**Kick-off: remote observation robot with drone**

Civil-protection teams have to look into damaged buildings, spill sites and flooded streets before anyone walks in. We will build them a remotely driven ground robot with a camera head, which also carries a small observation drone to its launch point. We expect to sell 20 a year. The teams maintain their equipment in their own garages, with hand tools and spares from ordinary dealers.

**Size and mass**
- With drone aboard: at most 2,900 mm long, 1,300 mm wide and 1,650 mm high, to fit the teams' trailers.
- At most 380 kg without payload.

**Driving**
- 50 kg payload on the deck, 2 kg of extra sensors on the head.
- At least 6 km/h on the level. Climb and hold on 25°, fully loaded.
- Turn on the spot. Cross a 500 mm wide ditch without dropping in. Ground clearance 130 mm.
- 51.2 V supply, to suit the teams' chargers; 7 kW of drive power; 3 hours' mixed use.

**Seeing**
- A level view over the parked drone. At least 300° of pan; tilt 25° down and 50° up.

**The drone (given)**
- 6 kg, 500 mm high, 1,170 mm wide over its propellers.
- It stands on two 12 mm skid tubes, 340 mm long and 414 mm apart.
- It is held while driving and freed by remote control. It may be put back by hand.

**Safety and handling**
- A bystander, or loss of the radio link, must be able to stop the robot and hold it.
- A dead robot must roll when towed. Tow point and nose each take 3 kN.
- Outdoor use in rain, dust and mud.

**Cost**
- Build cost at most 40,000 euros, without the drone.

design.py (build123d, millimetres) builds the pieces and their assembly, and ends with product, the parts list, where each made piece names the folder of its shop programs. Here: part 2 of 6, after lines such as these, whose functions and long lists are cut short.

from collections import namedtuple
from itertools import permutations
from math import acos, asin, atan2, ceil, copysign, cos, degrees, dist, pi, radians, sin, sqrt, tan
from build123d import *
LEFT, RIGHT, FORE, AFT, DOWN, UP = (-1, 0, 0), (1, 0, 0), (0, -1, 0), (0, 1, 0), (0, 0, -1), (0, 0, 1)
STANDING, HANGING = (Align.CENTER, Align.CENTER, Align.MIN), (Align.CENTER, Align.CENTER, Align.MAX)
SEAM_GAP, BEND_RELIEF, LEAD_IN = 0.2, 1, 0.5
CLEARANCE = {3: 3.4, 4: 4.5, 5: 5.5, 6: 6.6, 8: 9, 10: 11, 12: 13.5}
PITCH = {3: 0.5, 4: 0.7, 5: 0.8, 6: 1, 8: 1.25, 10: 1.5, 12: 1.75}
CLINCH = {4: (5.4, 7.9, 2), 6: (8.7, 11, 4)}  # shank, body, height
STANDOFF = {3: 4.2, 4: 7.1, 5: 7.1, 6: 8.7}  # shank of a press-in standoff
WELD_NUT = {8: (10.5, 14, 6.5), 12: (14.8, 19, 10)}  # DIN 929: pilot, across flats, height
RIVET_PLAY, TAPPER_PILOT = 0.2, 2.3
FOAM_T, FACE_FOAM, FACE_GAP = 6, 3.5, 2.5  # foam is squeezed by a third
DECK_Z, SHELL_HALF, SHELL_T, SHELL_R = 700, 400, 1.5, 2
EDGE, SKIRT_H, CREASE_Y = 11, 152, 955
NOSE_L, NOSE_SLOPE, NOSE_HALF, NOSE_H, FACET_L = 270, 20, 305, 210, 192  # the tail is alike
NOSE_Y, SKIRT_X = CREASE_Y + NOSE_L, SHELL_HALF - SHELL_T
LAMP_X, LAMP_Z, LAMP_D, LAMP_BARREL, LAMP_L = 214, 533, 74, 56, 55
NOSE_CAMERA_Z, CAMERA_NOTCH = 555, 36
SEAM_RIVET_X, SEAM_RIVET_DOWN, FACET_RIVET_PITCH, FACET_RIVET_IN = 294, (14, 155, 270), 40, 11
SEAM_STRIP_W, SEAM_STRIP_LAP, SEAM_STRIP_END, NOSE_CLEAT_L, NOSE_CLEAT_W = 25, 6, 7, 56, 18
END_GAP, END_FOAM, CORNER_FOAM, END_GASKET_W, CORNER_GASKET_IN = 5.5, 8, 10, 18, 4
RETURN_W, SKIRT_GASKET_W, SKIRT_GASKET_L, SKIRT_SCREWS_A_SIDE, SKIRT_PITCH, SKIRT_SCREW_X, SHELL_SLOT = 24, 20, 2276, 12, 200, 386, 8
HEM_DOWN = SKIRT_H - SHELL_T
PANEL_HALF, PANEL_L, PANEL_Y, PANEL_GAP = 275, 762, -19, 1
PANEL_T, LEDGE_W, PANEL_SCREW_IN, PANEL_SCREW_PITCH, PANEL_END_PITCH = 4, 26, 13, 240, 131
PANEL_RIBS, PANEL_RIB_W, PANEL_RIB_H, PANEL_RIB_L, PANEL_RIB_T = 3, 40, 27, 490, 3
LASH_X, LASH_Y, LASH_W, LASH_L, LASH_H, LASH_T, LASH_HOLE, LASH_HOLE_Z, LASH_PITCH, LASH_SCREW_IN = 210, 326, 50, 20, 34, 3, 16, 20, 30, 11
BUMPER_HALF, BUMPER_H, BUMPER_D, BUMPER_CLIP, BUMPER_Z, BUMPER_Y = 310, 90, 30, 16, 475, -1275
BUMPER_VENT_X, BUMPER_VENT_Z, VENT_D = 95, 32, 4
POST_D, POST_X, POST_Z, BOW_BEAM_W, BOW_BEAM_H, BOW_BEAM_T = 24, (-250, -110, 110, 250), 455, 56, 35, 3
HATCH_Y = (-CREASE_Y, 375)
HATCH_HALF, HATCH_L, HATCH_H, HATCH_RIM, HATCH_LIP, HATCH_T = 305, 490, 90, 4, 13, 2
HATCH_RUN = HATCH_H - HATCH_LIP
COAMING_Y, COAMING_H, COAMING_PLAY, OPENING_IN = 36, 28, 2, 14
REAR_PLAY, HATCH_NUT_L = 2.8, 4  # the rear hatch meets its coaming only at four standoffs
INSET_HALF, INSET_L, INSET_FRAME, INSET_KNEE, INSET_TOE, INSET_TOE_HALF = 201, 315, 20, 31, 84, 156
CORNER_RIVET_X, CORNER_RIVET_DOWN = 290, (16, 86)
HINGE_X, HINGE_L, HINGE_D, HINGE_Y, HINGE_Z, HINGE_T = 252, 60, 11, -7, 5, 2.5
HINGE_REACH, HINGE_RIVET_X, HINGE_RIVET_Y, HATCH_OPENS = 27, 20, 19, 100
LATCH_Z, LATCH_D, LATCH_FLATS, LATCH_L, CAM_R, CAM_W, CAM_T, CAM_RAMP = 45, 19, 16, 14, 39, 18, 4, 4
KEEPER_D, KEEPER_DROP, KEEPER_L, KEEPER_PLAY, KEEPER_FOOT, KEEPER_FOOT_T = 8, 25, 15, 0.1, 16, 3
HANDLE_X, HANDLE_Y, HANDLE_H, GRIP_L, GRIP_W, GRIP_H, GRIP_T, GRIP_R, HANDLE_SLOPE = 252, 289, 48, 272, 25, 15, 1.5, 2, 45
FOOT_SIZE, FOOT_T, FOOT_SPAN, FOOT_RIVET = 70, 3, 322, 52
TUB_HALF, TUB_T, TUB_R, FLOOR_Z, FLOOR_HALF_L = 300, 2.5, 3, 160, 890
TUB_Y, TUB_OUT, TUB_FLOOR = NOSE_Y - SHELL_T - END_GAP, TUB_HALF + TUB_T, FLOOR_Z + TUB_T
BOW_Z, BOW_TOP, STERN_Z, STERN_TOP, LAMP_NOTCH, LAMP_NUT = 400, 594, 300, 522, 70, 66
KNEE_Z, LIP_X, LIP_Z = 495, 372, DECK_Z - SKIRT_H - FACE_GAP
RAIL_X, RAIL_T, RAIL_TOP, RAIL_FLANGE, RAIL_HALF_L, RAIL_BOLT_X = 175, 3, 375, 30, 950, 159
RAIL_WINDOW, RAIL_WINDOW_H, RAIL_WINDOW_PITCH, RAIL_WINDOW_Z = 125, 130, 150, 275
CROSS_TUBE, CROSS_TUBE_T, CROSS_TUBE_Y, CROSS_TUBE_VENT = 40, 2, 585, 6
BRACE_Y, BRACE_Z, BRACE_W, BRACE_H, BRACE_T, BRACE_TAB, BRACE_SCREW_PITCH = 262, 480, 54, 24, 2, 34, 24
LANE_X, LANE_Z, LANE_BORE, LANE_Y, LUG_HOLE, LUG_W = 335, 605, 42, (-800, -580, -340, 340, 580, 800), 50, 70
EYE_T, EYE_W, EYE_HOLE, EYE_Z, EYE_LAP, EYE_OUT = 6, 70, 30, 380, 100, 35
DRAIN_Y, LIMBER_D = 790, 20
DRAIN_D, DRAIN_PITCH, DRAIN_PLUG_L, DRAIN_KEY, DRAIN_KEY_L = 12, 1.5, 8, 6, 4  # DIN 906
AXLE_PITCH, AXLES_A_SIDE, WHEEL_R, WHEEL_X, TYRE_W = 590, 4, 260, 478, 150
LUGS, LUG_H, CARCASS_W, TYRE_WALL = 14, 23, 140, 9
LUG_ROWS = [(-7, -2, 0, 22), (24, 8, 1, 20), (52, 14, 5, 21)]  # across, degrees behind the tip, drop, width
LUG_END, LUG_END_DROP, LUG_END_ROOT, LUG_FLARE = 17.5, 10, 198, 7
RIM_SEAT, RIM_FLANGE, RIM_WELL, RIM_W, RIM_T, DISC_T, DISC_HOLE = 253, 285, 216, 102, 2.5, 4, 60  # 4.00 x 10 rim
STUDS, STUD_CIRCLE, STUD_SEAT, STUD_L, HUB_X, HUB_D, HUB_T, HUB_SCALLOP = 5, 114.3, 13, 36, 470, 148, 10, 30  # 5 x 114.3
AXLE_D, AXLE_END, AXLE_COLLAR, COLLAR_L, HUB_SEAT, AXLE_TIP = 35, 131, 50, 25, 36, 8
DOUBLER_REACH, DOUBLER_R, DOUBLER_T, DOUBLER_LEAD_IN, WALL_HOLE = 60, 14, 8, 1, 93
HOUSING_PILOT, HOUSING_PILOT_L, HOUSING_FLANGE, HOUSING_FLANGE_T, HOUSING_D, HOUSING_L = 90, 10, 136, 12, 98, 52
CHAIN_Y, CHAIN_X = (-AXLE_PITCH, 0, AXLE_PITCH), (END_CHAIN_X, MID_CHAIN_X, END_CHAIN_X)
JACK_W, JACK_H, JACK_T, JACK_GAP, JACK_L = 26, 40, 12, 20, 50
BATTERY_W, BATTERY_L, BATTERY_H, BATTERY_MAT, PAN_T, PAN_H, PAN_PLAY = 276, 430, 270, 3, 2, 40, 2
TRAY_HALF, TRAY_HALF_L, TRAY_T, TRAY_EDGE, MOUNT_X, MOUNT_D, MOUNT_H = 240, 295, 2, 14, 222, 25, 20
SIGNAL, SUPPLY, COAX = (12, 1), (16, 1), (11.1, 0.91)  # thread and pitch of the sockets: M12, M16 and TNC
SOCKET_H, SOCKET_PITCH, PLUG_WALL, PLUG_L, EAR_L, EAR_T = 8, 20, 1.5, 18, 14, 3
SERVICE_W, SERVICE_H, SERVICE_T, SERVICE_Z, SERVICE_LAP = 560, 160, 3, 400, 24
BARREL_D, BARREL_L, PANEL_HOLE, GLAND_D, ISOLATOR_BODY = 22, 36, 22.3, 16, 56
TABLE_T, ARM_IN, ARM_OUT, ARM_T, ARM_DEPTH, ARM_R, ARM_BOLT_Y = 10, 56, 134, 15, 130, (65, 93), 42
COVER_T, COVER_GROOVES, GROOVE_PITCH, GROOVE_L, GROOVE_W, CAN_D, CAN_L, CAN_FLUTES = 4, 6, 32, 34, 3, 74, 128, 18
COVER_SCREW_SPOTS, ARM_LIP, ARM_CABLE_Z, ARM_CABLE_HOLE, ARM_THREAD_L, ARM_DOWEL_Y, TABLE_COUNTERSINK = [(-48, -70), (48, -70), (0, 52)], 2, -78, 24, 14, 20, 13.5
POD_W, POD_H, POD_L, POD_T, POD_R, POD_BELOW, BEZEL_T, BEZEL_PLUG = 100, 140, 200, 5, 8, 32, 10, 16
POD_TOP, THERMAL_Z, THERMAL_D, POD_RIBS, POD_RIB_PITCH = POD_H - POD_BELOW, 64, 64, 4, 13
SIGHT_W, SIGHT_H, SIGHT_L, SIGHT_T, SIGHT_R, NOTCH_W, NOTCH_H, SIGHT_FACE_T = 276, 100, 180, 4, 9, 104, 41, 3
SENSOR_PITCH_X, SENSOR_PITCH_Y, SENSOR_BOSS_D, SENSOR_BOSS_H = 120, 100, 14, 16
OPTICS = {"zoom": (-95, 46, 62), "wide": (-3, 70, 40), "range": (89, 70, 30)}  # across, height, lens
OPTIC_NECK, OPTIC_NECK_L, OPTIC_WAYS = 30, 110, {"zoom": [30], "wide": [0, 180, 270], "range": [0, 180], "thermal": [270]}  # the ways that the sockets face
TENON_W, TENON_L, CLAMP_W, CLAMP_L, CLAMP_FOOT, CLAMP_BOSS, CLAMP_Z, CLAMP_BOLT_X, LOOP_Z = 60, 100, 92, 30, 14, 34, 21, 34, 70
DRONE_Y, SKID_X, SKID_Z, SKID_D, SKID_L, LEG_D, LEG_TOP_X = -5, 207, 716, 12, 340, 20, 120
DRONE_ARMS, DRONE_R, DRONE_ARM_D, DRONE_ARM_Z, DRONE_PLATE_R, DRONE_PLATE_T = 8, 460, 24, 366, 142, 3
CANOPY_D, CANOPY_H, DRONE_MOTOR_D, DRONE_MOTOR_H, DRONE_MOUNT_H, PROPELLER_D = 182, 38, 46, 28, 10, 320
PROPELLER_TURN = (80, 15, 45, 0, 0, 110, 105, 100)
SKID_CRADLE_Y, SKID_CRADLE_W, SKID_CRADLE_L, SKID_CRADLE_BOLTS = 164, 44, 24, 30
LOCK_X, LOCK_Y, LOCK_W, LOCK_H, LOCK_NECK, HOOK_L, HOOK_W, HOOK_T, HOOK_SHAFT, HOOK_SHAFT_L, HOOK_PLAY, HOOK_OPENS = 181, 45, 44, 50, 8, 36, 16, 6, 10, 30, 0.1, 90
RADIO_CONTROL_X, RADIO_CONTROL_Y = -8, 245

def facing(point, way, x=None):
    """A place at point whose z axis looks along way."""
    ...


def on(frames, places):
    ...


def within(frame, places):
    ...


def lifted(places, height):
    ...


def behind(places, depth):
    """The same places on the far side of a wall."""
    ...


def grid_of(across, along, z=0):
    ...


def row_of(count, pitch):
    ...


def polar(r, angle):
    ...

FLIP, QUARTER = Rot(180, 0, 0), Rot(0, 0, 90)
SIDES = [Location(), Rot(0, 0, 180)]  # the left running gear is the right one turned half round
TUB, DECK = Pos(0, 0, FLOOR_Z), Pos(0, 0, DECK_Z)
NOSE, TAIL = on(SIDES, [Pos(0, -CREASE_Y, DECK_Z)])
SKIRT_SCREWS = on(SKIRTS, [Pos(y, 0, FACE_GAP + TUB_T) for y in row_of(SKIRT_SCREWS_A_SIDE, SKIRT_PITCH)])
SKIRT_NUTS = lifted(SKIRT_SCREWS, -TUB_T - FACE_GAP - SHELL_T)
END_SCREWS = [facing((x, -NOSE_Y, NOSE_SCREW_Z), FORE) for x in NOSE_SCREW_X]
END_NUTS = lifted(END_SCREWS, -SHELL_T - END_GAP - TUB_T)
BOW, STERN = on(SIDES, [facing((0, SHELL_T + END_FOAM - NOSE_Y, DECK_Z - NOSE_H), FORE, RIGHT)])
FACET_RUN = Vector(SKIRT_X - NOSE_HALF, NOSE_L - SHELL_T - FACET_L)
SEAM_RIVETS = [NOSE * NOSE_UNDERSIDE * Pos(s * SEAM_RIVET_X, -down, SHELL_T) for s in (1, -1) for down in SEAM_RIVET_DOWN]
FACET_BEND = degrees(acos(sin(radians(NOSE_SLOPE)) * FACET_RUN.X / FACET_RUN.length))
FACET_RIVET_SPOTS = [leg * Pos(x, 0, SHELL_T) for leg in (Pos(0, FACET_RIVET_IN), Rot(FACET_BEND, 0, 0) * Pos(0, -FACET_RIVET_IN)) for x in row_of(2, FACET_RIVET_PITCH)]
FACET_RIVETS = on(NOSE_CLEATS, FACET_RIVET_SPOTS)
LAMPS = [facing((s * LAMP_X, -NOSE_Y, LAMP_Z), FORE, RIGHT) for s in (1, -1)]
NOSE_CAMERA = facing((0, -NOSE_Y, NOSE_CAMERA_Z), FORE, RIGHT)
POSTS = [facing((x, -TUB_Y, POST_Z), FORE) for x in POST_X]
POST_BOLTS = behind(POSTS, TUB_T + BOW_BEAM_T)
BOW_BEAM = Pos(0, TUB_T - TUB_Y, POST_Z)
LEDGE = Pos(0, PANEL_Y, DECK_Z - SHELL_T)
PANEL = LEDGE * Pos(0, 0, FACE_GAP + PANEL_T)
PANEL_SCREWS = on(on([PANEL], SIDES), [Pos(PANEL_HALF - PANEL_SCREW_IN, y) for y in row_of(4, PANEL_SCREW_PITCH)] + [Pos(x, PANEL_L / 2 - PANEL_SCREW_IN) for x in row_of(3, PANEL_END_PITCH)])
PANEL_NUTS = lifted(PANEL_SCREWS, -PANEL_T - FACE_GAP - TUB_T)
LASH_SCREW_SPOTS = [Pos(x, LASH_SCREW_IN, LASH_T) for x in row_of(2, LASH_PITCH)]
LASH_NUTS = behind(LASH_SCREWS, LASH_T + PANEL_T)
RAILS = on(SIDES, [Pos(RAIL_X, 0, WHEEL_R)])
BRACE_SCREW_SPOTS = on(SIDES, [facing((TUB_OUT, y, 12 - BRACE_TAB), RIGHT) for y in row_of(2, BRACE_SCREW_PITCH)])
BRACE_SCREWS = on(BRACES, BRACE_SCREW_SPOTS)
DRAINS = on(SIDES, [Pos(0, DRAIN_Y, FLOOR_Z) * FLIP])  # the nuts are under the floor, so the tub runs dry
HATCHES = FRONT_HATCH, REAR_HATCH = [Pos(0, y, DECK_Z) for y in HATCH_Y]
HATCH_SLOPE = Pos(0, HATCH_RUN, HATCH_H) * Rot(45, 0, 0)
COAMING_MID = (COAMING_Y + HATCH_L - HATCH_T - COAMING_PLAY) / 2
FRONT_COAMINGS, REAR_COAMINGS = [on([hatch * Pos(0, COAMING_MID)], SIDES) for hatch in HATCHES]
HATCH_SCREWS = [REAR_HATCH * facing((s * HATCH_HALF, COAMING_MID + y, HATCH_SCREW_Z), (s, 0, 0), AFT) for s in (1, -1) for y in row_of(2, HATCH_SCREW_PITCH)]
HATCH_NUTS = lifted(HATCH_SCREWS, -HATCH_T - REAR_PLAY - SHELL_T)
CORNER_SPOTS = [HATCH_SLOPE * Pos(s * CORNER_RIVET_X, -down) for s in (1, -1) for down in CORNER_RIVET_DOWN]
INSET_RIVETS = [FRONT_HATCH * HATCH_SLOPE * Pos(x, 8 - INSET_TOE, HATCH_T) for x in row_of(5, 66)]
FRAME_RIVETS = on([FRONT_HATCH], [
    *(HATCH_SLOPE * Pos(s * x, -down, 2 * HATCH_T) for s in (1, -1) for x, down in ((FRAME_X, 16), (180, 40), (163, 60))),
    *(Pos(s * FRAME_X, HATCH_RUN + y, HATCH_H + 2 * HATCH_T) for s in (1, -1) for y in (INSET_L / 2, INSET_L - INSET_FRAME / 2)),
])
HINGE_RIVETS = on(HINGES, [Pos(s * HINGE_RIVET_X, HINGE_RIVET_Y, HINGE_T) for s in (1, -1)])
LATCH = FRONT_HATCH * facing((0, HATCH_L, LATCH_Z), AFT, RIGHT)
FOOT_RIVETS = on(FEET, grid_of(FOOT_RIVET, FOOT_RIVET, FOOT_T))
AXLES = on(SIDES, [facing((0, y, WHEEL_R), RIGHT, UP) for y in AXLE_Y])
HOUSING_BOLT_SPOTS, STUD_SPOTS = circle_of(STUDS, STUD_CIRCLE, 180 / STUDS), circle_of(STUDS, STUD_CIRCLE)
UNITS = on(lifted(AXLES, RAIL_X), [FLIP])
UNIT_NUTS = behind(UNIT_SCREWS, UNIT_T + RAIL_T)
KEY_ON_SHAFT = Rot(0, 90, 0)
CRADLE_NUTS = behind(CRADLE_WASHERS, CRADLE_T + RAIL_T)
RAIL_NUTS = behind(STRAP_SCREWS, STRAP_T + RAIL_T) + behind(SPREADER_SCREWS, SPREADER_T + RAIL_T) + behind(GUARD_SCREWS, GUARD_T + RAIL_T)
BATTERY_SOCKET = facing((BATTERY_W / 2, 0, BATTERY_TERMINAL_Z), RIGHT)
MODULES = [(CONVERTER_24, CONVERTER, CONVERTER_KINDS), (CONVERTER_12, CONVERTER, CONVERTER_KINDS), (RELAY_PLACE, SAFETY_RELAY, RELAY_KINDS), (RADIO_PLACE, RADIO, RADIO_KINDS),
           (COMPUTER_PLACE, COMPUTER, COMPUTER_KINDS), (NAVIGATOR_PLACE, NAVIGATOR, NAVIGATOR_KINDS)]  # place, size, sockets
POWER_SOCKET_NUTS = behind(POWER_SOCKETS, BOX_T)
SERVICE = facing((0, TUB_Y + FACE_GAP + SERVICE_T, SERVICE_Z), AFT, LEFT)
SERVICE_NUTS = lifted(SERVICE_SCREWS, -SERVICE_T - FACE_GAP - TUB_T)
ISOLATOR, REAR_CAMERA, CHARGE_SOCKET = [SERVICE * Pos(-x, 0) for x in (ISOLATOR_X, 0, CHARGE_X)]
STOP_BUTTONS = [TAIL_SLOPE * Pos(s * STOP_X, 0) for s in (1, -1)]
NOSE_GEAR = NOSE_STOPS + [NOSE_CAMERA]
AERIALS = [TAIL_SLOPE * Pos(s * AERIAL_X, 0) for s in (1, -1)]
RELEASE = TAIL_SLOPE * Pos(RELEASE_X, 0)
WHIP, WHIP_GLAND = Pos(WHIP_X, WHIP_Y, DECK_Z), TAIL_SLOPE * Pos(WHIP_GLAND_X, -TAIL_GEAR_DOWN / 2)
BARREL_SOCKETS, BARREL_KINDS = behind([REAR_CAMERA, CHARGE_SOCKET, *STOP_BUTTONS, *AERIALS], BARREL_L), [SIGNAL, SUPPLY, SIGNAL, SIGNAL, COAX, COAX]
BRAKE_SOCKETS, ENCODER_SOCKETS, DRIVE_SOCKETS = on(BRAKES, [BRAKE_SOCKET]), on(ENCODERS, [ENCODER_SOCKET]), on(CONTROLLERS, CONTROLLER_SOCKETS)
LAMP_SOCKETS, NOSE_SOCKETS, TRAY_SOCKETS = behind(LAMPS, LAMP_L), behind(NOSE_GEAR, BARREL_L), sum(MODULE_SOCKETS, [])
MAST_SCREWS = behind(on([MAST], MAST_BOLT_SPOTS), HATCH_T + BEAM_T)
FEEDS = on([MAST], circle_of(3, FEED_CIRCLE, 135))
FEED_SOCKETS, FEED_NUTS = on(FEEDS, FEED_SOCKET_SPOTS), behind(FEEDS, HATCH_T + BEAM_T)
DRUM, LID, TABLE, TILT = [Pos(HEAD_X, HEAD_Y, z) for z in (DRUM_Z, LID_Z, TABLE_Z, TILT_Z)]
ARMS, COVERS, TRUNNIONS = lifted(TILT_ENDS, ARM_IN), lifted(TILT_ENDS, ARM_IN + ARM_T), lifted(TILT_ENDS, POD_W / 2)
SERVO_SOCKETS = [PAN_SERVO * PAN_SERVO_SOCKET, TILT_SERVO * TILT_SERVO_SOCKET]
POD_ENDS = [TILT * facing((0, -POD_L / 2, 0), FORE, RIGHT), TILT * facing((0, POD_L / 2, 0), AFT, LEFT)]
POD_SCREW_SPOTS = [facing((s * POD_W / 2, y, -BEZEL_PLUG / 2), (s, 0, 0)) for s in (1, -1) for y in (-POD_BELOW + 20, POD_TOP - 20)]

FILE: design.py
POD_SCREWS = on(POD_ENDS, POD_SCREW_SPOTS)
THERMAL = POD_ENDS[1] * Pos(0, THERMAL_Z) * FLIP
SIGHT = TILT * facing((0, SIGHT_L / 2, POD_TOP), FORE, RIGHT)
SIGHT_FACE = SIGHT * Pos(0, 0, SIGHT_L)
SIGHT_SCREW_SPOTS = [Pos(x, y) for x in (8 - SIGHT_W / 2, -NOTCH_W / 2 - 8, NOTCH_W / 2 + 8, SIGHT_W / 2 - 8) for y in (8, SIGHT_H - 8)]
SIGHT_SCREWS = on([SIGHT_FACE], lifted(SIGHT_SCREW_SPOTS, SIGHT_FACE_T))
SENSOR_SPOTS = [facing((x, SIGHT_H, SIGHT_L / 2 + z), AFT) for x in row_of(2, SENSOR_PITCH_X) for z in row_of(2, SENSOR_PITCH_Y)]
SENSOR_INSERTS = on([SIGHT], SENSOR_SPOTS)
OPTIC_PLACES = [SIGHT * Pos(x, y, SIGHT_T) for x, y, _ in OPTICS.values()]
OPTIC_SOCKET_SPOTS = {name: [Rot(0, 0, way) * Pos(OPTIC_NECK / 2, 0, SIGHT_L / 2 - SIGHT_T if name in OPTICS else POD_L / 2) * KEY_ON_SHAFT for way in ways]
                      for name, ways in OPTIC_WAYS.items()}
OPTIC_SOCKETS = [place * spot for place, spots in zip(OPTIC_PLACES + [THERMAL], OPTIC_SOCKET_SPOTS.values()) for spot in spots]
OPTIC_SCREW_SPOTS = grid_of(20, 0)
OPTIC_SCREWS = behind(on(OPTIC_PLACES + [THERMAL], OPTIC_SCREW_SPOTS), SIGHT_T)
CLAMPS = on([TILT * Pos(0, 0, POD_TOP)], on(SIDES, [facing((0, -TENON_L / 2, 0), FORE, RIGHT)]))
CLAMP_FOOT_SPOTS = [facing((s * CLAMP_BOLT_X, CLAMP_FOOT, CLAMP_L / 2), AFT) for s in (1, -1)]
CLAMP_FOOT_SCREWS, CLAMP_INSERTS = on(CLAMPS, CLAMP_FOOT_SPOTS), on(CLAMPS, [Pos(0, CLAMP_Z)])
LOOP_GLANDS = [TILT * facing((SIGHT_W / 2, 0, POD_TOP + LOOP_Z), RIGHT), COVERS[1] * Pos(0, ARM_CABLE_Z, ARM_OUT - ARM_IN - ARM_T)]
GLANDS = LOOP_GLANDS + [WHIP_GLAND]
GLAND_NUTS = behind(LOOP_GLANDS, COVER_T) + behind([WHIP_GLAND], SHELL_T) + POWER_SOCKET_NUTS + FEED_NUTS

# Places on the drone
DRONE = Pos(0, DRONE_Y, SKID_Z)
DRONE_ARM_TURNS = [Rot(0, 0, 360 * (k + 0.5) / DRONE_ARMS - 90) for k in range(DRONE_ARMS)]
DRONE_TOP = DRONE_ARM_Z + DRONE_ARM_D / 2 + DRONE_PLATE_T
DRONE_MOUNTS = on([DRONE], on(DRONE_ARM_TURNS, [Pos(DRONE_R, 0, DRONE_ARM_Z + DRONE_ARM_D / 2)]))
DRONE_MOTORS = lifted(DRONE_MOUNTS, DRONE_MOUNT_H)
PROPELLERS = [Pos(motor.position) * Pos(0, 0, DRONE_MOTOR_H) * Rot(0, 0, turn) for motor, turn in zip(DRONE_MOTORS, PROPELLER_TURN)]
SKID_CRADLES = on(on([PANEL * Pos(0, DRONE_Y - PANEL_Y)], SIDES), [Pos(s * SKID_X, SKID_CRADLE_Y) for s in (1, -1)])
SKID_CRADLE_SCREWS = on(SKID_CRADLES, grid_of(SKID_CRADLE_BOLTS, 0, 5))
SKID_CRADLE_NUTS = behind(SKID_CRADLE_SCREWS, 5 + PANEL_T)
SKID_LOCKS = on(on([PANEL * Pos(0, LOCK_Y - PANEL_Y)], SIDES), [Pos(LOCK_X, 0)])
LOCK_SOCKET = Pos(0, 0, -PANEL_T - LOCK_H) * FLIP
LOCK_SOCKETS = on(SKID_LOCKS, [LOCK_SOCKET])
RADIO_CONTROL = PANEL * Pos(RADIO_CONTROL_X, RADIO_CONTROL_Y - PANEL_Y)
PANEL_LOCKNUTS = [ISOLATOR] + behind([REAR_CAMERA, CHARGE_SOCKET], SERVICE_T) + behind(STOP_BUTTONS + AERIALS + [RELEASE] + NOSE_GEAR, SHELL_T) + SKID_LOCKS

# The plugs, by the kind of their socket
SIGNAL_SOCKETS = DRIVE_SOCKETS + BRAKE_SOCKETS + ENCODER_SOCKETS + [BATTERY_SOCKET] + LAMP_SOCKETS + FEED_SOCKETS + SERVO_SOCKETS + OPTIC_SOCKETS + LOCK_SOCKETS + NOSE_SOCKETS
SOCKET_KINDS = [*zip(TRAY_SOCKETS, [kind for _, _, kinds in MODULES for kind in kinds]), *zip(BARREL_SOCKETS, BARREL_KINDS), *[(socket, SIGNAL) for socket in SIGNAL_SOCKETS]]
PLUGS, SUPPLY_PLUGS, COAX_PLUGS = [[socket for socket, other in SOCKET_KINDS if other == kind] for kind in (SIGNAL, SUPPLY, COAX)]


# Features that many pieces share
def outline(corners, plane=Plane.XY, radius=0):
    with BuildSketch(plane) as sketch:
        Polygon(*corners)
        if radius:
            fillet(sketch.vertices(), radius)
    return sketch.sketch


def turned(corners):
    """Revolves a half section, given as (diameter, z), about the z axis."""
    revolve(outline([(d / 2, z) for d, z in corners], Plane.XZ), Axis.Z)


def rod(d, start, end, mode=Mode.ADD):
    with Locations((0, 0, min(start, end))):
        Cylinder(d / 2, abs(end - start), align=STANDING, mode=mode)


def block(xs, ys, zs, mode=Mode.ADD):
    with Locations((min(xs), min(ys), min(zs))):
        Box(*(max(span) - min(span) for span in (xs, ys, zs)), align=Align.MIN, mode=mode)


def strut(d, start, end, mode=Mode.ADD):
    with Locations(facing(start, Vector(end) - Vector(start))):
        Cylinder(d / 2, dist(start, end), align=STANDING, mode=mode)


def hexagon(across, start, end, mode=Mode.ADD):
    with BuildSketch(Plane.XY.offset(start)) as sketch:
        RegularPolygon(across / 2, 6, major_radius=False)
    extrude(sketch.sketch, end - start, mode=mode)


def holes(places, d, depth):
    with Locations(*places):
        Hole(d / 2, depth)


def bosses(places, d, height):
    with Locations(*places):
        Cylinder(d / 2, height, align=STANDING)


def drilled(places, d, depth):
    """Blind holes that end in the drill's point."""
    holes(places, d, depth)
    with Locations(*lifted(places, -depth)):
        Cone(0, d / 2, 0.3 * d, align=HANGING, mode=Mode.SUBTRACT)


def tapped(places, d, depth):
    """Blind threads, with the tap drill three pitches deeper."""
    holes(places, d, depth)
    drilled(places, round(d - PITCH[d] + 0.001, 1), depth + 3 * PITCH[d])


def slots(places, length, width, depth):
    for place in places:
        with BuildSketch(Plane(place)) as sketch:
            SlotOverall(length, width)
        extrude(sketch.sketch, depth, both=True, mode=Mode.SUBTRACT)


def windows(places, width, length, radius, depth):
    for place in places:
        with BuildSketch(Plane(place)) as sketch:
            RectangleRounded(width, length, radius)
        extrude(sketch.sketch, depth, both=True, mode=Mode.SUBTRACT)


def keyway(bore, width, rise, start, end):
    block((0, bore / 2 + rise), (-width / 2, width / 2), (start, end), Mode.SUBTRACT)


def sockets(places, kind=SIGNAL, sunk=0):
    """Threaded sockets, keyed unless they are coaxial. On a round case each has a foot that is sunk so far."""
    d = kind[0]
    if sunk:
        bosses(lifted(places, -sunk), d + 2 * PLUG_WALL, sunk)
    bosses(places, d, SOCKET_H)
    holes(lifted(places, SOCKET_H), d - 4, SOCKET_H - 2)
    if kind != COAX:
        with Locations(*on(places, [Pos(d / 2 - 2, 0, SOCKET_H)])):
            Box(2, 1.6, SOCKET_H - 2, align=HANGING, mode=Mode.SUBTRACT)


def normal_of(corners):
    return sum((a.cross(b) for a, b in zip(corners, corners[1:] + corners[:1])), Vector()).normalized()


def shared_edge(one, other):
    return next(((a, b) for a in range(len(one)) for b in range(len(other))
                 if one[a] == other[(b + 1) % len(other)] and one[(a + 1) % len(one)] == other[b]), None)


def set_back(corners, insets):
    """A panel with each edge moved in by its own inset."""
    normal, moved = normal_of(corners), []
    inward = [normal.cross(b - a).normalized() for a, b in zip(corners, corners[1:] + corners[:1])]
    for k, corner in enumerate(corners):
        c = inward[k - 1].dot(inward[k])
        moved.append(corner + (inward[k - 1] * (insets[k - 1] - c * insets[k]) + inward[k] * (insets[k] - c * insets[k - 1])) / (1 - c * c))
    return moved


def folded(base, flanges, t, r, side):
    """Sheet metal of thickness t, on that side of the base panel. A flange is (the panel it is bent from, its corners); r is the inside radius."""
    panels, bends = [[Vector(p) for p in base]], []
    if normal_of(panels[0]).dot(Vector(side)) < 0:
        panels[0].reverse()
    for parent, corners in flanges:
        corners = [Vector(p) for p in corners]
        panels.append(corners if shared_edge(panels[parent], corners) else corners[::-1])
        a, b = shared_edge(panels[parent], panels[-1])
        along, normal = (panels[-1][b] - panels[-1][(b + 1) % len(corners)]).normalized(), normal_of(panels[parent])
        angle = atan2(normal_of(panels[-1]).dot(along.cross(normal)), normal_of(panels[-1]).dot(normal))
        bends.append((parent, a, len(panels) - 1, b, along, normal, angle, r if angle > 0 else -r - t))
    insets = [[0] * len(panel) for panel in panels]
    for i, j in permutations(range(len(panels)), 2):
        if seam := shared_edge(panels[i], panels[j]):
            insets[i][seam[0]] = SEAM_GAP
    for i, a, j, b, _, _, angle, radius in bends:
        insets[i][a] = insets[j][b] = radius * tan(angle / 2)
    flats = [set_back(panel, inset) for panel, inset in zip(panels, insets)]
    solids = [extrude(Face(Wire.make_polygon(flat)), t, normal_of(flat), mode=Mode.PRIVATE) for flat in flats]
    for i, a, j, b, along, normal, angle, radius in bends:
        start = flats[i][a]
        ends = [(flat[k % len(flat)] - start).dot(along) for flat, k in ((flats[i], a + 1), (flats[j], b), (flats[j], b + 1))]
        before, after = [BEND_RELIEF * any(other[:2] == (i, (a + step) % len(flats[i])) for other in bends) for step in (-1, 1)]
        first, last = start + along * max(before, ends[2]), start + along * min(ends[0] - after, ends[1])
        cut_edge = Face(Wire.make_polygon([first, last, last + normal * t, first + normal * t]))
        solids.append(revolve(cut_edge, Axis(start - normal * radius, along * angle), abs(degrees(angle)), mode=Mode.PRIVATE))
    add(solids)


def bent_strip(path, axis, start, end, t, r, side):
    """A strip from start to end along axis, bent to follow the path in the other two directions."""
    def corner(spot, along):
        return (*spot[:axis], along, *spot[axis:])
    panels = [[corner(a, start), corner(b, start), corner(b, end), corner(a, end)] for a, b in zip(path, path[1:])]
    folded(panels[0], list(enumerate(panels[1:])), t, r, side)


def mirrored(corners):
    return [(-x, y, z) for x, y, z in corners]


def panned(corners, edges, depth):
    """Flanges on these edges of a base panel, each reaching by depth."""
    spans = [(Vector(corners[k]), Vector(corners[(k + 1) % len(corners)])) for k in edges]
    return [(0, [a, b, b + depth, a + depth]) for a, b in spans]


def oblong(half_x, half_y, z):
    return [(-half_x, -half_y, z), (half_x, -half_y, z), (half_x, half_y, z), (-half_x, half_y, z)]


# Shell
def make_deck():
    edge_x = SKIRT_X - EDGE
    half = [(edge_x, -SHELL_T), (SKIRT_X, -SHELL_T - EDGE), (SKIRT_X, -HEM_DOWN), (SHELL_HALF - RETURN_W, -HEM_DOWN)]
    with BuildPart() as deck:
        bent_strip([(-x, z) for x, z in reversed(half)] + half, 1, -CREASE_Y, CREASE_Y, SHELL_T, SHELL_R, DOWN)
        windows([Pos(0, y + COAMING_MID) for y in HATCH_Y], 2 * (HATCH_HALF - 4 - OPENING_IN), 2 * (COAMING_MID - COAMING_Y - OPENING_IN), 20, 4)
        windows([Pos(0, PANEL_Y)], 2 * (PANEL_HALF + PANEL_GAP), PANEL_L + 2 * PANEL_GAP, 3 + PANEL_GAP, 4)
        holes(within(DECK, SKIRT_NUTS), STANDOFF[6], 4)
        holes(within(DECK, HINGE_RIVETS), 4 + RIVET_PLAY, 6)
    return deck.part


def on_slope(x, y, down=0):
    """A spot under the sloping top of nose or tail."""
    return x, -y, -SHELL_T - y * tan(radians(NOSE_SLOPE)) - down


END_TIP, END_CHIN = on_slope(NOSE_HALF, NOSE_L - SHELL_T), (NOSE_HALF, SHELL_T - NOSE_L, -NOSE_H)
END_FACE = [END_TIP, END_CHIN, *mirrored([END_CHIN, END_TIP])]


def end_corner(first=1):
    """The right edge of the top of nose or tail, and its flanges, numbered from first: edge chamfer, skirt, return flange and corner facet."""
    edge_x, return_x = SKIRT_X - EDGE, SHELL_HALF - RETURN_W
    root, shoulder = on_slope(edge_x, 0), on_slope(edge_x, FACET_L + EDGE * FACET_RUN.Y / FACET_RUN.X)
    edge = [on_slope(SKIRT_X, y, EDGE) for y in (0, FACET_L)]
    hem, lip = [[(x, -y, -HEM_DOWN) for y in (0, FACET_L)] for x in (SKIRT_X, return_x)]
    return [root, shoulder, END_TIP], [(0, [root, shoulder, *edge[::-1]]), (first, edge + hem[::-1]), (first + 1, hem + lip[::-1]), (0, [shoulder, END_TIP, END_CHIN, hem[1], edge[1]])]


def make_nose():
    root = on_slope(NOSE_HALF, 0)
    with BuildPart() as nose:
        folded([root, END_TIP, *mirrored([END_TIP, root])], [(0, END_FACE)], SHELL_T, SHELL_R, UP)
        holes(within(NOSE, LAMPS), LAMP_BARREL + 0.5, 4)
        holes(within(NOSE, NOSE_GEAR), PANEL_HOLE, 4)
        holes(within(NOSE, END_SCREWS), CLEARANCE[5], 4)
        holes(within(NOSE, SEAM_RIVETS), 3 + RIVET_PLAY, 4)
    return nose.part


def make_right_nose_corner():
    edge, flanges = end_corner()
    with BuildPart() as corner:
        folded([on_slope(NOSE_HALF, 0), *edge], flanges, SHELL_T, SHELL_R, UP)
        holes(within(NOSE, FACET_RIVETS), 3 + RIVET_PLAY, 4)
        holes(within(NOSE, SKIRT_NUTS), STANDOFF[6], 4)
    return corner.part


def make_left_nose_corner():
    with BuildPart() as corner:
        add(mirror(make_right_nose_corner(), Plane.YZ, mode=Mode.PRIVATE))
    return corner.part


def make_seam_strip():
    """Lies under the seam between the nose and its corner."""
    outer = NOSE_HALF + SEAM_STRIP_LAP - SEAM_RIVET_X
    with BuildPart() as strip:
        block((outer - SEAM_STRIP_W, outer), (SEAM_STRIP_END - SEAM_RIVET_DOWN[0], -SEAM_STRIP_END - SEAM_RIVET_DOWN[-1]), (-SHELL_T / 2, SHELL_T / 2))
        holes([Pos(0, -down) for down in SEAM_RIVET_DOWN], 3 + RIVET_PLAY, 4)
    return strip.part


def make_nose_cleat():
    with BuildPart() as cleat:
        bent_strip([(NOSE_CLEAT_W, 0), (0, 0), polar(-NOSE_CLEAT_W, radians(FACET_BEND))], 0, -NOSE_CLEAT_L / 2, NOSE_CLEAT_L / 2, SHELL_T, SHELL_R, DOWN)
        holes(FACET_RIVET_SPOTS, 3 + RIVET_PLAY, 4)
    return cleat.part


def make_tail():
    edge, right = end_corner()
    left = [(parent, mirrored(corners)) for parent, corners in end_corner(len(right) + 1)[1]]
    with BuildPart() as tail:
        folded(edge + mirrored(edge[::-1]), right + left + [(0, END_FACE)], SHELL_T, SHELL_R, UP)
        holes(within(TAIL, STOP_BUTTONS + AERIALS + [RELEASE]), PANEL_HOLE, 4)
        holes(within(TAIL, [WHIP_GLAND]), GLAND_D + 0.3, 4)
        holes(within(TAIL, SKIRT_NUTS), STANDOFF[6], 4)
    return tail.part


def coaming(play):
    """Half of the upstand round a hatch opening."""
    half, reach = HATCH_HALF - HATCH_T - play, COAMING_MID - COAMING_Y
    bent_strip([(-half, 0), (-half, reach), (half, reach), (half, 0)], 2, 0, COAMING_H, SHELL_T, SHELL_R, RIGHT)


def make_front_coaming():
    with BuildPart() as upstand:
        coaming(COAMING_PLAY)
    return upstand.part


def make_rear_coaming():
    with BuildPart() as upstand:
        coaming(REAR_PLAY)
        holes(within(REAR_COAMINGS[0], HATCH_NUTS[1::2]), STANDOFF[6], 4)
    return upstand.part


def make_ledge():
    with BuildPart() as ledge:
        with BuildSketch():
            RectangleRounded(2 * (PANEL_HALF + LEDGE_W), PANEL_L + 2 * LEDGE_W, 10)
            RectangleRounded(2 * (PANEL_HALF - LEDGE_W), PANEL_L - 2 * LEDGE_W, 20, mode=Mode.SUBTRACT)
        extrude(amount=-TUB_T)
        holes(within(LEDGE, PANEL_NUTS), STANDOFF[5], 4)
    return ledge.part


def make_deck_panel():
    with BuildPart() as panel:
        with BuildSketch():
            RectangleRounded(2 * PANEL_HALF, PANEL_L, 3)
        extrude(amount=-PANEL_T)
        holes(within(PANEL, PANEL_SCREWS), CLEARANCE[5], PANEL_T)
        holes(within(PANEL, SKID_CRADLE_NUTS), CLINCH[4][0], PANEL_T)
        holes(within(PANEL, LASH_NUTS), CLINCH[6][0], PANEL_T)
        holes(within(PANEL, SKID_LOCKS), PANEL_HOLE, PANEL_T)
    return panel.part


def make_panel_rib():
    web = oblong(PANEL_RIB_L / 2, PANEL_RIB_W / 2, 0)
    with BuildPart() as rib:
        folded(web, panned(web, (0, 2), Vector(0, 0, -PANEL_RIB_H)), PANEL_RIB_T, PANEL_RIB_T + 1, DOWN)
    return rib.part


def make_lashing_eye():
    with BuildPart() as eye:
        bent_strip([(LASH_L, LASH_T), (0, LASH_T), (0, LASH_H)], 0, -LASH_W / 2, LASH_W / 2, LASH_T, LASH_T, DOWN)
        fillet(eye.edges().filter_by(Axis.Y).group_by(Axis.Z)[-1], 10)
        holes([facing((0, 0, LASH_HOLE_Z), AFT)], LASH_HOLE, LASH_T + 1)
        holes(LASH_SCREW_SPOTS, CLEARANCE[6], LASH_T)
    return eye.part


def make_panel_gasket():
    """Fills the recess in the deck; the panel is screwed down on standoffs that pass through it."""
    with BuildPart() as gasket:
        with BuildSketch():
            RectangleRounded(2 * (PANEL_HALF + PANEL_GAP), PANEL_L + 2 * PANEL_GAP, 3 + PANEL_GAP)
            RectangleRounded(2 * (PANEL_HALF - LEDGE_W), PANEL_L - 2 * LEDGE_W, 20, mode=Mode.SUBTRACT)
        extrude(amount=FACE_FOAM)
        holes(within(PANEL, PANEL_SCREWS), STANDOFF[5] + 0.4, FACE_FOAM)
    return gasket.part


def make_keeper():
    with BuildPart() as keeper:
        turned([(0, 0), (KEEPER_FOOT, 0), (KEEPER_FOOT, KEEPER_FOOT_T), (KEEPER_D, KEEPER_FOOT_T), (KEEPER_D, KEEPER_L - LEAD_IN), (KEEPER_D - 2 * LEAD_IN, KEEPER_L), (0, KEEPER_L)])
    return keeper.part


def make_skirt_gasket():
    with BuildPart() as gasket:
        with BuildSketch():
            Rectangle(SKIRT_GASKET_L, SKIRT_GASKET_W)
            with GridLocations(SKIRT_PITCH, 0, SKIRT_SCREWS_A_SIDE, 1):
                Circle((STANDOFF[6] + 0.3) / 2, mode=Mode.SUBTRACT)
        extrude(amount=FACE_FOAM)
    return gasket.part


def end_gasket():
    """A strip that is pushed up between tub and shell."""
    block((-TUB_HALF, TUB_HALF), (0, END_GASKET_W), (0, END_FOAM))


def lamp_notches(frame):
    """Open upward, so that the shell is lowered with its lamps fitted."""
    slots(on(within(frame, LAMPS), [Pos(0, LAMP_NOTCH) * QUARTER]), 3 * LAMP_NOTCH, LAMP_NOTCH, 12)


def make_nose_gasket():
    with BuildPart() as gasket:
        end_gasket()
        lamp_notches(BOW)
    return gasket.part


def make_tail_gasket():
    with BuildPart() as gasket:
        end_gasket()
    return gasket.part


def make_corner_gasket():
    rise, top = (NOSE_H - HEM_DOWN) / FACET_RUN.length, NOSE_H - SKIRT_H - SEAM_GAP
    near, far = CORNER_GASKET_IN, FACET_RUN.length - 2 * CORNER_GASKET_IN
    with BuildPart() as gasket:
        extrude(outline([(near, near * rise), (far, far * rise), (far, top), ((top - END_GASKET_W) / rise, top), (near, near * rise + END_GASKET_W)]), CORNER_FOAM / 2, both=True)
    return gasket.part


def bumper_outline(inset):
    x, z, clip = BUMPER_HALF - inset, BUMPER_H / 2 - inset, BUMPER_CLIP - inset / 2
    return [(-x, -z), (x, -z), (x, z - clip), (x - clip, z), (clip - x, z), (-x, z - clip)]


def make_bumper():
    face = [(x, TUB_T, z) for x, z in bumper_outline(TUB_T)]
    with BuildPart() as bumper:
        folded(face, panned(face, (2, 4, 1, 5, 0, 3), Vector(0, BUMPER_D - 2 * TUB_T, 0)), TUB_T, TUB_T, FORE)
        holes([facing((s * BUMPER_VENT_X, 0, BUMPER_VENT_Z), FORE) for s in (1, -1)], VENT_D, 4)
    return bumper.part


def make_bumper_back():
    with BuildPart() as back:
        extrude(outline(bumper_outline(0), Plane.XZ, 2), TUB_T)
        holes([facing((x, 0, POST_Z - BUMPER_Z), AFT) for x in POST_X], CLEARANCE[10], 4)
    return back.part


POST_L = -BUMPER_Y - BUMPER_D - TUB_Y


def make_bumper_post():
    with BuildPart() as post:
        rod(POST_D, 0, POST_L)
        chamfer(post.edges().filter_by(GeomType.CIRCLE), LEAD_IN)
        Hole(10 / 2)
    return post.part


# Hatches
def hatch_shell():
    x, lip_y, rear_y, top_z = HATCH_HALF - HATCH_T, HATCH_T, HATCH_L - HATCH_T, HATCH_H - HATCH_T
    slope_z = HATCH_LIP - HATCH_T * sqrt(2)
    toe, knee, brow, back, heel = (x, lip_y, HATCH_RIM), (x, lip_y, lip_y + slope_z), (x, top_z - slope_z, top_z), (x, rear_y, top_z), (x, rear_y, HATCH_RIM)
    across = lambda a, b: [a, b, *mirrored([b, a])]
    side = [toe, knee, brow, back, heel]
    folded(across(brow, back), [(0, across(knee, brow)), (1, across(toe, knee)), (0, side), (0, mirrored(side)), (0, across(back, heel))], HATCH_T, HATCH_T, UP)
    holes(within(FRONT_HATCH, FOOT_RIVETS[:len(FOOT_RIVETS) // 2]) + CORNER_SPOTS, 4 + RIVET_PLAY, 6)


def make_front_hatch():
    with BuildPart() as hatch:
        hatch_shell()
        holes(within(FRONT_HATCH, INSET_RIVETS + FRAME_RIVETS), 3 + RIVET_PLAY, 8)
        with BuildSketch(Plane(within(FRONT_HATCH, [LATCH])[0])):
            Circle(LATCH_D / 2 + 0.1)
            Rectangle(LATCH_FLATS + 0.2, 2 * LATCH_D, mode=Mode.INTERSECT)
        extrude(amount=-2 * HATCH_T, mode=Mode.SUBTRACT)
    return hatch.part


def make_rear_hatch():
    with BuildPart() as hatch:
        hatch_shell()
        slots(within(REAR_HATCH, HATCH_SCREWS), SHELL_SLOT + CLEARANCE[6], CLEARANCE[6], 4)
        holes(within(REAR_HATCH, MAST_SCREWS), CLEARANCE[8], 12)
        holes(within(REAR_HATCH, FEEDS), GLAND_D + 0.3, 4)
    return hatch.part


def inset_layer(lift):
    """A sheet with clipped corners that lies over the hatch's brow, lift above it."""
    brow = (INSET_HALF, HATCH_RUN - lift * tan(pi / 8), HATCH_H + lift)
    knee, toe = [tuple((HATCH_SLOPE * Pos(x, -down, lift)).position) for x, down in ((INSET_HALF, INSET_KNEE), (INSET_TOE_HALF, INSET_TOE))]
    back = (INSET_HALF, HATCH_RUN + INSET_L, HATCH_H + lift)
    folded([brow, back, *mirrored([back, brow])], [(0, [brow, knee, toe, *mirrored([toe, knee, brow])])], HATCH_T, 2 * HATCH_T + lift, UP)


def make_hatch_inset():
    with BuildPart() as inset:
        inset_layer(0)
        holes(within(FRONT_HATCH, INSET_RIVETS + FRAME_RIVETS), 3 + RIVET_PLAY, 8)
    return inset.part


def make_inset_frame():
    x, toe_x = INSET_HALF - INSET_FRAME, INSET_TOE_HALF - INSET_FRAME * 3 / 4
    half = [(x, 4), (x, 7 - INSET_KNEE), (toe_x, 13 - INSET_TOE), (INSET_TOE_HALF + 7.5, -INSET_TOE - 6.5)]
    with BuildPart() as frame:
        inset_layer(HATCH_T)
        block((-x, x), (HATCH_RUN - 6, HATCH_RUN + INSET_L - INSET_FRAME), (HATCH_H - 6, HATCH_H + 8), Mode.SUBTRACT)
        extrude(outline([(-a, b) for a, b in half] + half[::-1], Plane(HATCH_SLOPE)), 8, both=True, mode=Mode.SUBTRACT)
        holes(within(FRONT_HATCH, FRAME_RIVETS), 3 + RIVET_PLAY, 4)
    return frame.part


def make_hatch_cleat():
    span, wall = CORNER_RIVET_DOWN[1] - CORNER_RIVET_DOWN[0], HATCH_HALF - HATCH_T - CORNER_RIVET_X
    with BuildPart() as cleat:
        bent_strip([(wall, 0), (-wall, 0), (-wall, -12)], 1, -span / 2 - 8, span / 2 + 8, HATCH_T, HATCH_T, DOWN)
        holes(grid_of(0, span), 4 + RIVET_PLAY, 4)
    return cleat.part


def hatch_gasket(play):
    with BuildSketch(Plane.XY) as ring:
        with Locations((0, HATCH_L / 2 + 3)):
            RectangleRounded(2 * HATCH_HALF + 10, HATCH_L + 6, 2)
        with Locations((0, COAMING_MID)):
            RectangleRounded(2 * (HATCH_HALF - HATCH_T - play), 2 * (COAMING_MID - COAMING_Y), SHELL_T + SHELL_R, mode=Mode.SUBTRACT)
    extrude(ring.sketch, FOAM_T)


def make_front_gasket():
    with BuildPart() as gasket:
        hatch_gasket(COAMING_PLAY)
        windows(grid_of(2 * HINGE_X, 0), HINGE_L + 4, 2 * HINGE_REACH + 2, 2, 2 * FOAM_T)
    return gasket.part


def make_rear_gasket():
    with BuildPart() as gasket:
        hatch_gasket(REAR_PLAY)
    return gasket.part

def make_grip():
    mitre = GRIP_H / 2 * tan(radians(HANDLE_SLOPE / 2))
    with BuildPart() as grip:
        handle_tube([(-GRIP_L / 2 + mitre, -GRIP_H / 2), (GRIP_L / 2 - mitre, -GRIP_H / 2), (GRIP_L / 2 + mitre, GRIP_H / 2), (-GRIP_L / 2 - mitre, GRIP_H / 2)])
    return grip.part


HANDLE_LEG_L = (HANDLE_H - GRIP_H / 2 - FOOT_T) * sqrt(2)


def make_handle_leg():
    mitre = GRIP_H / 2 * tan(radians(HANDLE_SLOPE / 2))
    with BuildPart() as leg:
        handle_tube([(mitre, -GRIP_H / 2), (HANDLE_LEG_L - GRIP_H / 2, -GRIP_H / 2), (HANDLE_LEG_L + GRIP_H / 2, GRIP_H / 2), (-mitre, GRIP_H / 2)])
    return leg.part


def handle_tube(side_view):
    with BuildSketch(Plane.XZ) as section:
        RectangleRounded(GRIP_W, GRIP_H, GRIP_R)
        RectangleRounded(GRIP_W - 2 * GRIP_T, GRIP_H - 2 * GRIP_T, GRIP_R - GRIP_T, mode=Mode.SUBTRACT)
    extrude(section.sketch, GRIP_L, both=True)
    extrude(outline(side_view, Plane.YZ), GRIP_W, both=True, mode=Mode.INTERSECT)


def make_handle_foot():
    with BuildPart() as foot:
        with BuildSketch():
            RectangleRounded(FOOT_SIZE, FOOT_SIZE, 8)
        extrude(amount=FOOT_T)
        holes(grid_of(FOOT_RIVET, FOOT_RIVET), 4 + RIVET_PLAY, 6)
        holes([Pos(0, (GRIP_L - FOOT_SPAN) / 2 + HANDLE_LEG_L / sqrt(2))], VENT_D, 6)
    return foot.part


def make_hinge_base():
    with BuildPart() as base:
        block((-HINGE_L / 2, HINGE_L / 2), (HINGE_Y, HINGE_REACH), (0, HINGE_T))
        strut(HINGE_D, (-HINGE_L / 2, HINGE_Y, HINGE_Z), (HINGE_L / 2, HINGE_Y, HINGE_Z))
        block((-HINGE_L / 4 - 0.1, HINGE_L / 4 + 0.1), (-HINGE_D + HINGE_Y, 8), (-HINGE_D, 2 * HINGE_D), Mode.SUBTRACT)
        strut(6, (-HINGE_L / 2, HINGE_Y, HINGE_Z), (HINGE_L / 2, HINGE_Y, HINGE_Z))
        holes([Pos(s * HINGE_RIVET_X, HINGE_RIVET_Y) for s in (1, -1)], 4 + RIVET_PLAY, 6)
    return base.part


def make_right_hinge_leaf():
    lip_y, knee_z, under = HATCH_T, HATCH_LIP + HATCH_T * (1 - sqrt(2)), HATCH_SLOPE * Pos(-HINGE_X, 0, -HATCH_T)
    tongue = [(HINGE_Y, HATCH_RIM), (HINGE_Y, 1.5), (lip_y + HINGE_T + 1, 1.5), (lip_y + HINGE_T + 1, knee_z), (lip_y + 14, knee_z + 14 - HINGE_T * sqrt(2)),
              (lip_y + 14, knee_z + 14), (lip_y + 1, knee_z + 1), (lip_y + 0.3, knee_z - 1), (lip_y + 0.3, HATCH_RIM)]
    near, far = CORNER_RIVET_DOWN
    with BuildPart() as leaf:
        extrude(outline(tongue, Plane.YZ), HINGE_L / 4, both=True)
        strut(HINGE_D, (-HINGE_L / 4, HINGE_Y, HINGE_Z), (HINGE_L / 4, HINGE_Y, HINGE_Z))
        strut(6.05, (-HINGE_L / 2, HINGE_Y, HINGE_Z), (HINGE_L / 2, HINGE_Y, HINGE_Z), Mode.SUBTRACT)
        corners = [(HINGE_X - HINGE_L / 4, -far - 10), (CORNER_RIVET_X + 9, -far - 10), (CORNER_RIVET_X + 9, 9 - near), (CORNER_RIVET_X - 9, 9 - near), (HINGE_X - HINGE_L / 4, 14 - far)]
        extrude(outline(corners, Plane(under)), -HINGE_T)
        holes([under * Pos(CORNER_RIVET_X, -down) for down in CORNER_RIVET_DOWN], 4 + RIVET_PLAY, 4)
    return leaf.part


def make_left_hinge_leaf():
    with BuildPart() as leaf:
        add(mirror(make_right_hinge_leaf(), Plane.YZ, mode=Mode.PRIVATE))
    return leaf.part


def make_latch_body():
    with BuildPart() as body:
        rod(LATCH_D, 0, 2 - LATCH_L)
        Box(LATCH_FLATS, 2 * LATCH_D, 4 * LATCH_L, mode=Mode.INTERSECT)
        rod(28, 0, 4)
        Hole(5.05)
    return body.part


def make_latch_knob():
    with BuildPart() as knob:
        rod(10, 4.1, 1.9 - LATCH_L)
        rod(22, 4.1, 9)
        block((-19, 19), (-3, 3), (9, 24))
        block((-4, 4), (-1, 1), (12, 24), Mode.SUBTRACT)  # keyhole
        block((-4, 4), (-4, 4), (1.9 - LATCH_L, -LATCH_L - CAM_T + 1.9))
    return knob.part


def make_latch_cam():
    """A hook whose ramp runs under the keeper and draws the hatch down on its gasket."""
    r = KEEPER_D / 2 + KEEPER_PLAY
    throat, seat, tip, nose, heel = (0, KEEPER_DROP - r), (0, KEEPER_DROP + r), polar(KEEPER_DROP + r + CAM_RAMP, radians(50)), polar(CAM_R, radians(50)), polar(CAM_R, radians(120))
    with BuildPart() as cam:
        with BuildSketch(Plane.XY.offset(1.9 - LATCH_L)):
            with BuildLine():
                Polyline(heel, (-CAM_W / 2, 0), (0, 0), throat)
                ThreePointArc(throat, (-r, KEEPER_DROP), seat)
                TangentArc(seat, tip, tangent=(1, 0))
                Line(tip, nose)
                ThreePointArc(nose, (0, CAM_R), heel)
            make_face()
            Circle(CAM_W / 2)
            Rectangle(8, 8, mode=Mode.SUBTRACT)
        extrude(amount=-CAM_T)
    return cam.part


# Tub
def make_tub_floor():
    path = [(-TUB_Y, BOW_TOP), (-TUB_Y, BOW_Z), (-FLOOR_HALF_L, FLOOR_Z), (FLOOR_HALF_L, FLOOR_Z), (TUB_Y, STERN_Z), (TUB_Y, STERN_TOP)]
    with BuildPart() as floor:
        bent_strip([(y, z - FLOOR_Z) for y, z in path], 0, -TUB_HALF, TUB_HALF, TUB_T, TUB_R, AFT)
        lamp_notches(TUB)
        slots(on(within(TUB, [NOSE_CAMERA]), [Pos(0, CAMERA_NOTCH) * QUARTER]), 3 * CAMERA_NOTCH, CAMERA_NOTCH, 12)
        windows(within(TUB, [SERVICE]), SERVICE_W - 2 * SERVICE_LAP, SERVICE_H - 2 * SERVICE_LAP, 10, 12)
        holes(within(TUB, END_NUTS), STANDOFF[4], 4)
        holes(within(TUB, SERVICE_NUTS), STANDOFF[5], 4)
        holes(within(TUB, POSTS), CLEARANCE[10], 4)
        holes(within(TUB, DRAINS), WELD_NUT[DRAIN_D][0], 4)
    return floor.part


def make_right_tub_side():
    def along(x, z):
        """A line from end to end, which stops short of the shell's corner facets."""
        return [(x, s * (TUB_Y - 0.5 - (x - TUB_HALF) * FACET_RUN.Y / FACET_RUN.X), z - FLOOR_Z) for s in (-1, 1)]
    knee, lip, rim = along(TUB_HALF, KNEE_Z), along(LIP_X, LIP_Z), along(SKIRT_X, LIP_Z)
    wall = [(TUB_HALF, y, z - FLOOR_Z) for y, z in ((-TUB_Y + 0.5, BOW_Z), (-FLOOR_HALF_L, FLOOR_Z), (FLOOR_HALF_L, FLOOR_Z), (TUB_Y - 0.5, STERN_Z))]
    axles = within(TUB, lifted(AXLES[:AXLES_A_SIDE], TUB_OUT))
    with BuildPart() as side:
        folded(wall + knee[::-1], [(0, knee + lip[::-1]), (1, lip + rim[::-1])], TUB_T, TUB_R, RIGHT)
        holes(axles, WALL_HOLE, 4)
        holes(on(axles, HOUSING_BOLT_SPOTS), CLEARANCE[8], 4)
        holes(within(TUB, BRACE_SCREWS), CLEARANCE[6], 4)
        slots(within(TUB, SKIRT_SCREWS[:SKIRT_SCREWS_A_SIDE]), SHELL_SLOT + CLEARANCE[6], CLEARANCE[6], 4)
    return side.part


def make_left_tub_side():
    with BuildPart() as side:
        add(mirror(make_right_tub_side(), Plane.XZ, mode=Mode.PRIVATE))
    return side.part


def make_rail():
    top, foot, toe = RAIL_TOP - WHEEL_R, TUB_FLOOR - WHEEL_R, FLOOR_HALF_L - 3
    rise = round((RAIL_HALF_L - toe) * (BOW_Z - FLOOR_Z) / (TUB_Y - FLOOR_HALF_L))
    web = [(RAIL_T, y, z) for y, z in ((RAIL_HALF_L, top), (-RAIL_HALF_L, top), (-RAIL_HALF_L, foot + rise), (-toe, foot), (toe, foot), (RAIL_HALF_L, foot + rise))]
    lightening = [facing((0, middle + y, RAIL_WINDOW_Z - WHEEL_R), RIGHT, AFT) for middle in CHAIN_Y for y in row_of(3, RAIL_WINDOW_PITCH)]
    limbers = [facing((0, y, foot), RIGHT, AFT) for y in row_of(3, DRAIN_Y)]  # they join all bays to the drains
    with BuildPart() as rail:
        folded(web, panned(web, [0], Vector(-RAIL_FLANGE - RAIL_T, 0, 0)), RAIL_T, RAIL_T, LEFT)
        windows(lightening, RAIL_WINDOW, RAIL_WINDOW_H, 25, 6)
        holes(limbers, LIMBER_D, 6)
        holes(within(RAILS[0], UNITS[:AXLES_A_SIDE]), AXLE_COLLAR, 6)
        holes(within(RAILS[0], UNIT_NUTS[:4 * AXLES_A_SIDE]), WELD_NUT[12][0], 6)
        holes(within(RAILS[0], RAIL_NUTS), CLINCH[6][0], 6)
        holes(within(RAILS[0], CRADLE_NUTS), WELD_NUT[8][0], 6)
    return rail.part


def make_bow_beam():
    x, z = TUB_HALF, BOW_BEAM_W / 2
    web = [(-x, 0, -z), (x, 0, -z), (x, 0, z), (-x, 0, z)]
    with BuildPart() as beam:
        folded(web, panned(web, (0, 2), Vector(0, BOW_BEAM_H, 0)), BOW_BEAM_T, BOW_BEAM_T, AFT)
        holes(within(BOW_BEAM, POST_BOLTS), CLEARANCE[10], 4)
    return beam.part


def make_jack_block():
    with BuildPart() as jack:
        with BuildSketch():
            RectangleRounded(JACK_W, JACK_H, 3)
        extrude(amount=JACK_T)
        Hole(CLEARANCE[8] / 2)
    return jack.part


def make_cross_tube():
    with BuildPart() as tube:
        with BuildSketch(Plane.YZ):
            RectangleRounded(CROSS_TUBE, CROSS_TUBE, 2 * CROSS_TUBE_T)
            RectangleRounded(CROSS_TUBE - 2 * CROSS_TUBE_T, CROSS_TUBE - 2 * CROSS_TUBE_T, CROSS_TUBE_T, mode=Mode.SUBTRACT)
        extrude(amount=RAIL_X, both=True)
        holes([Pos(0, 0, CROSS_TUBE / 2)], CROSS_TUBE_VENT, 4)
    return tube.part


def make_doubler():
    with BuildPart() as doubler:
        with BuildSketch() as plate:
            RegularPolygon(DOUBLER_REACH, STUDS, major_radius=False, rotation=180 / STUDS)
            fillet(plate.vertices(), DOUBLER_R)
        extrude(amount=-DOUBLER_T)
        CounterSinkHole(HOUSING_PILOT / 2, HOUSING_PILOT / 2 + DOUBLER_LEAD_IN, DOUBLER_T, 90)
        holes(HOUSING_BOLT_SPOTS, 8, DOUBLER_T)
    return doubler.part


def make_battery_pan():
    base = oblong(BATTERY_W / 2 + PAN_PLAY, BATTERY_L / 2 + PAN_PLAY, PAN_T)
    with BuildPart() as pan:
        folded(base, panned(base, (0, 2, 1, 3), Vector(0, 0, PAN_H)), PAN_T, PAN_T, DOWN)
        windows([Location()], BATTERY_W - 80, BATTERY_L - 80, 20, 4)
    return pan.part


def make_brace():
    web = oblong(TUB_HALF - BRACE_T, BRACE_W / 2 - BRACE_T, -BRACE_T)
    flanges = [(0, [a, b, b + Vector(-s * 16, 0, -BRACE_H), a + Vector(s * 16, 0, -BRACE_H)]) for s, a, b in ((1, Vector(web[0]), Vector(web[1])), (-1, Vector(web[2]), Vector(web[3])))]
    with BuildPart() as brace:
        folded(web, panned(web, (1, 3), Vector(0, 0, BRACE_T - BRACE_TAB)) + flanges, BRACE_T, BRACE_T, UP)
        holes(BRACE_SCREW_SPOTS, CLINCH[6][0], 6)
        holes(grid_of(2 * MOUNT_X, 0), CLINCH[6][0], 4)
    return brace.part


def make_cable_lug():
    def shelf(x):
        return x, KNEE_Z - LANE_Z + (LANE_X + x - TUB_HALF) * (LIP_Z - KNEE_Z) / (LIP_X - TUB_HALF)
    with BuildPart() as lug:
        with BuildSketch():
            Polygon(shelf(-LUG_W / 2), shelf(LUG_W / 2), (LUG_W / 2, 0), (-LUG_W / 2, 0))
            Circle(LUG_W / 2)
            Circle(LUG_HOLE / 2, mode=Mode.SUBTRACT)
        extrude(amount=TUB_T / 2, both=True)
    return lug.part


def make_tow_eye():
    with BuildPart() as eye:
        with BuildSketch():
            SlotCenterPoint((-EYE_LAP / 2, 0), (0, 0), EYE_W)
            Circle(EYE_HOLE / 2, mode=Mode.SUBTRACT)
        extrude(amount=EYE_T / 2, both=True)
    return eye.part


# Wheels
def tyre_section(wall):
    """The carcass, or with a wall the air room inside it, as (radius, across)."""
    seat, flange, crown, bulge, bead = RIM_SEAT / 2, RIM_FLANGE / 2, WHEEL_R - LUG_H - wall, CARCASS_W / 2 - wall, RIM_W / 2 - wall
    half = [(flange, bead), (flange + 16, bulge - 7), (LUG_END_ROOT - 10, bulge), (crown - 22 + wall / 2, bulge - 8), (crown - 6, bulge / 2)]
    with BuildSketch(Plane.XZ) as section:
        with BuildLine():
            Spline(*half, (crown, 0), *[(r, -z) for r, z in reversed(half)])
            Polyline((flange, -bead), (seat, -bead), (seat, bead), (flange, bead))
        make_face()
    return section.sketch


def tyre_lug(side):
    """One bar of the chevron, from just past the crown to the shoulder."""
    def across(z, root_z, angle, top, root, width):
        corners = [(top, -width / 2, z), (top, width / 2, z), (root, width / 2 + LUG_FLARE, root_z), (root, -width / 2 - LUG_FLARE, root_z)]
        return Wire.make_polygon([Vector(r, t, side * a).rotate(Axis.Z, -angle) for r, t, a in corners])
    rows = [across(z, z - 4 * (z < 0), angle, WHEEL_R - drop - 0.3, WHEEL_R - drop - LUG_H - 6 - drop, width) for z, angle, drop, width in LUG_ROWS]
    rows.append(across(TYRE_W / 2, CARCASS_W / 2 - 3, LUG_END, WHEEL_R - LUG_END_DROP, LUG_END_ROOT, LUG_ROWS[0][3]))
    return Solid.make_loft(rows, ruled=True)


def make_tyre():
    with BuildPart() as tyre:
        revolve(tyre_section(0), Axis.Z)
        for side, start in ((1, 0), (-1, 180 / LUGS)):
            with PolarLocations(0, LUGS, start):
                add(tyre_lug(side))
        revolve(tyre_section(TYRE_WALL), Axis.Z, mode=Mode.SUBTRACT)
    return tyre.part
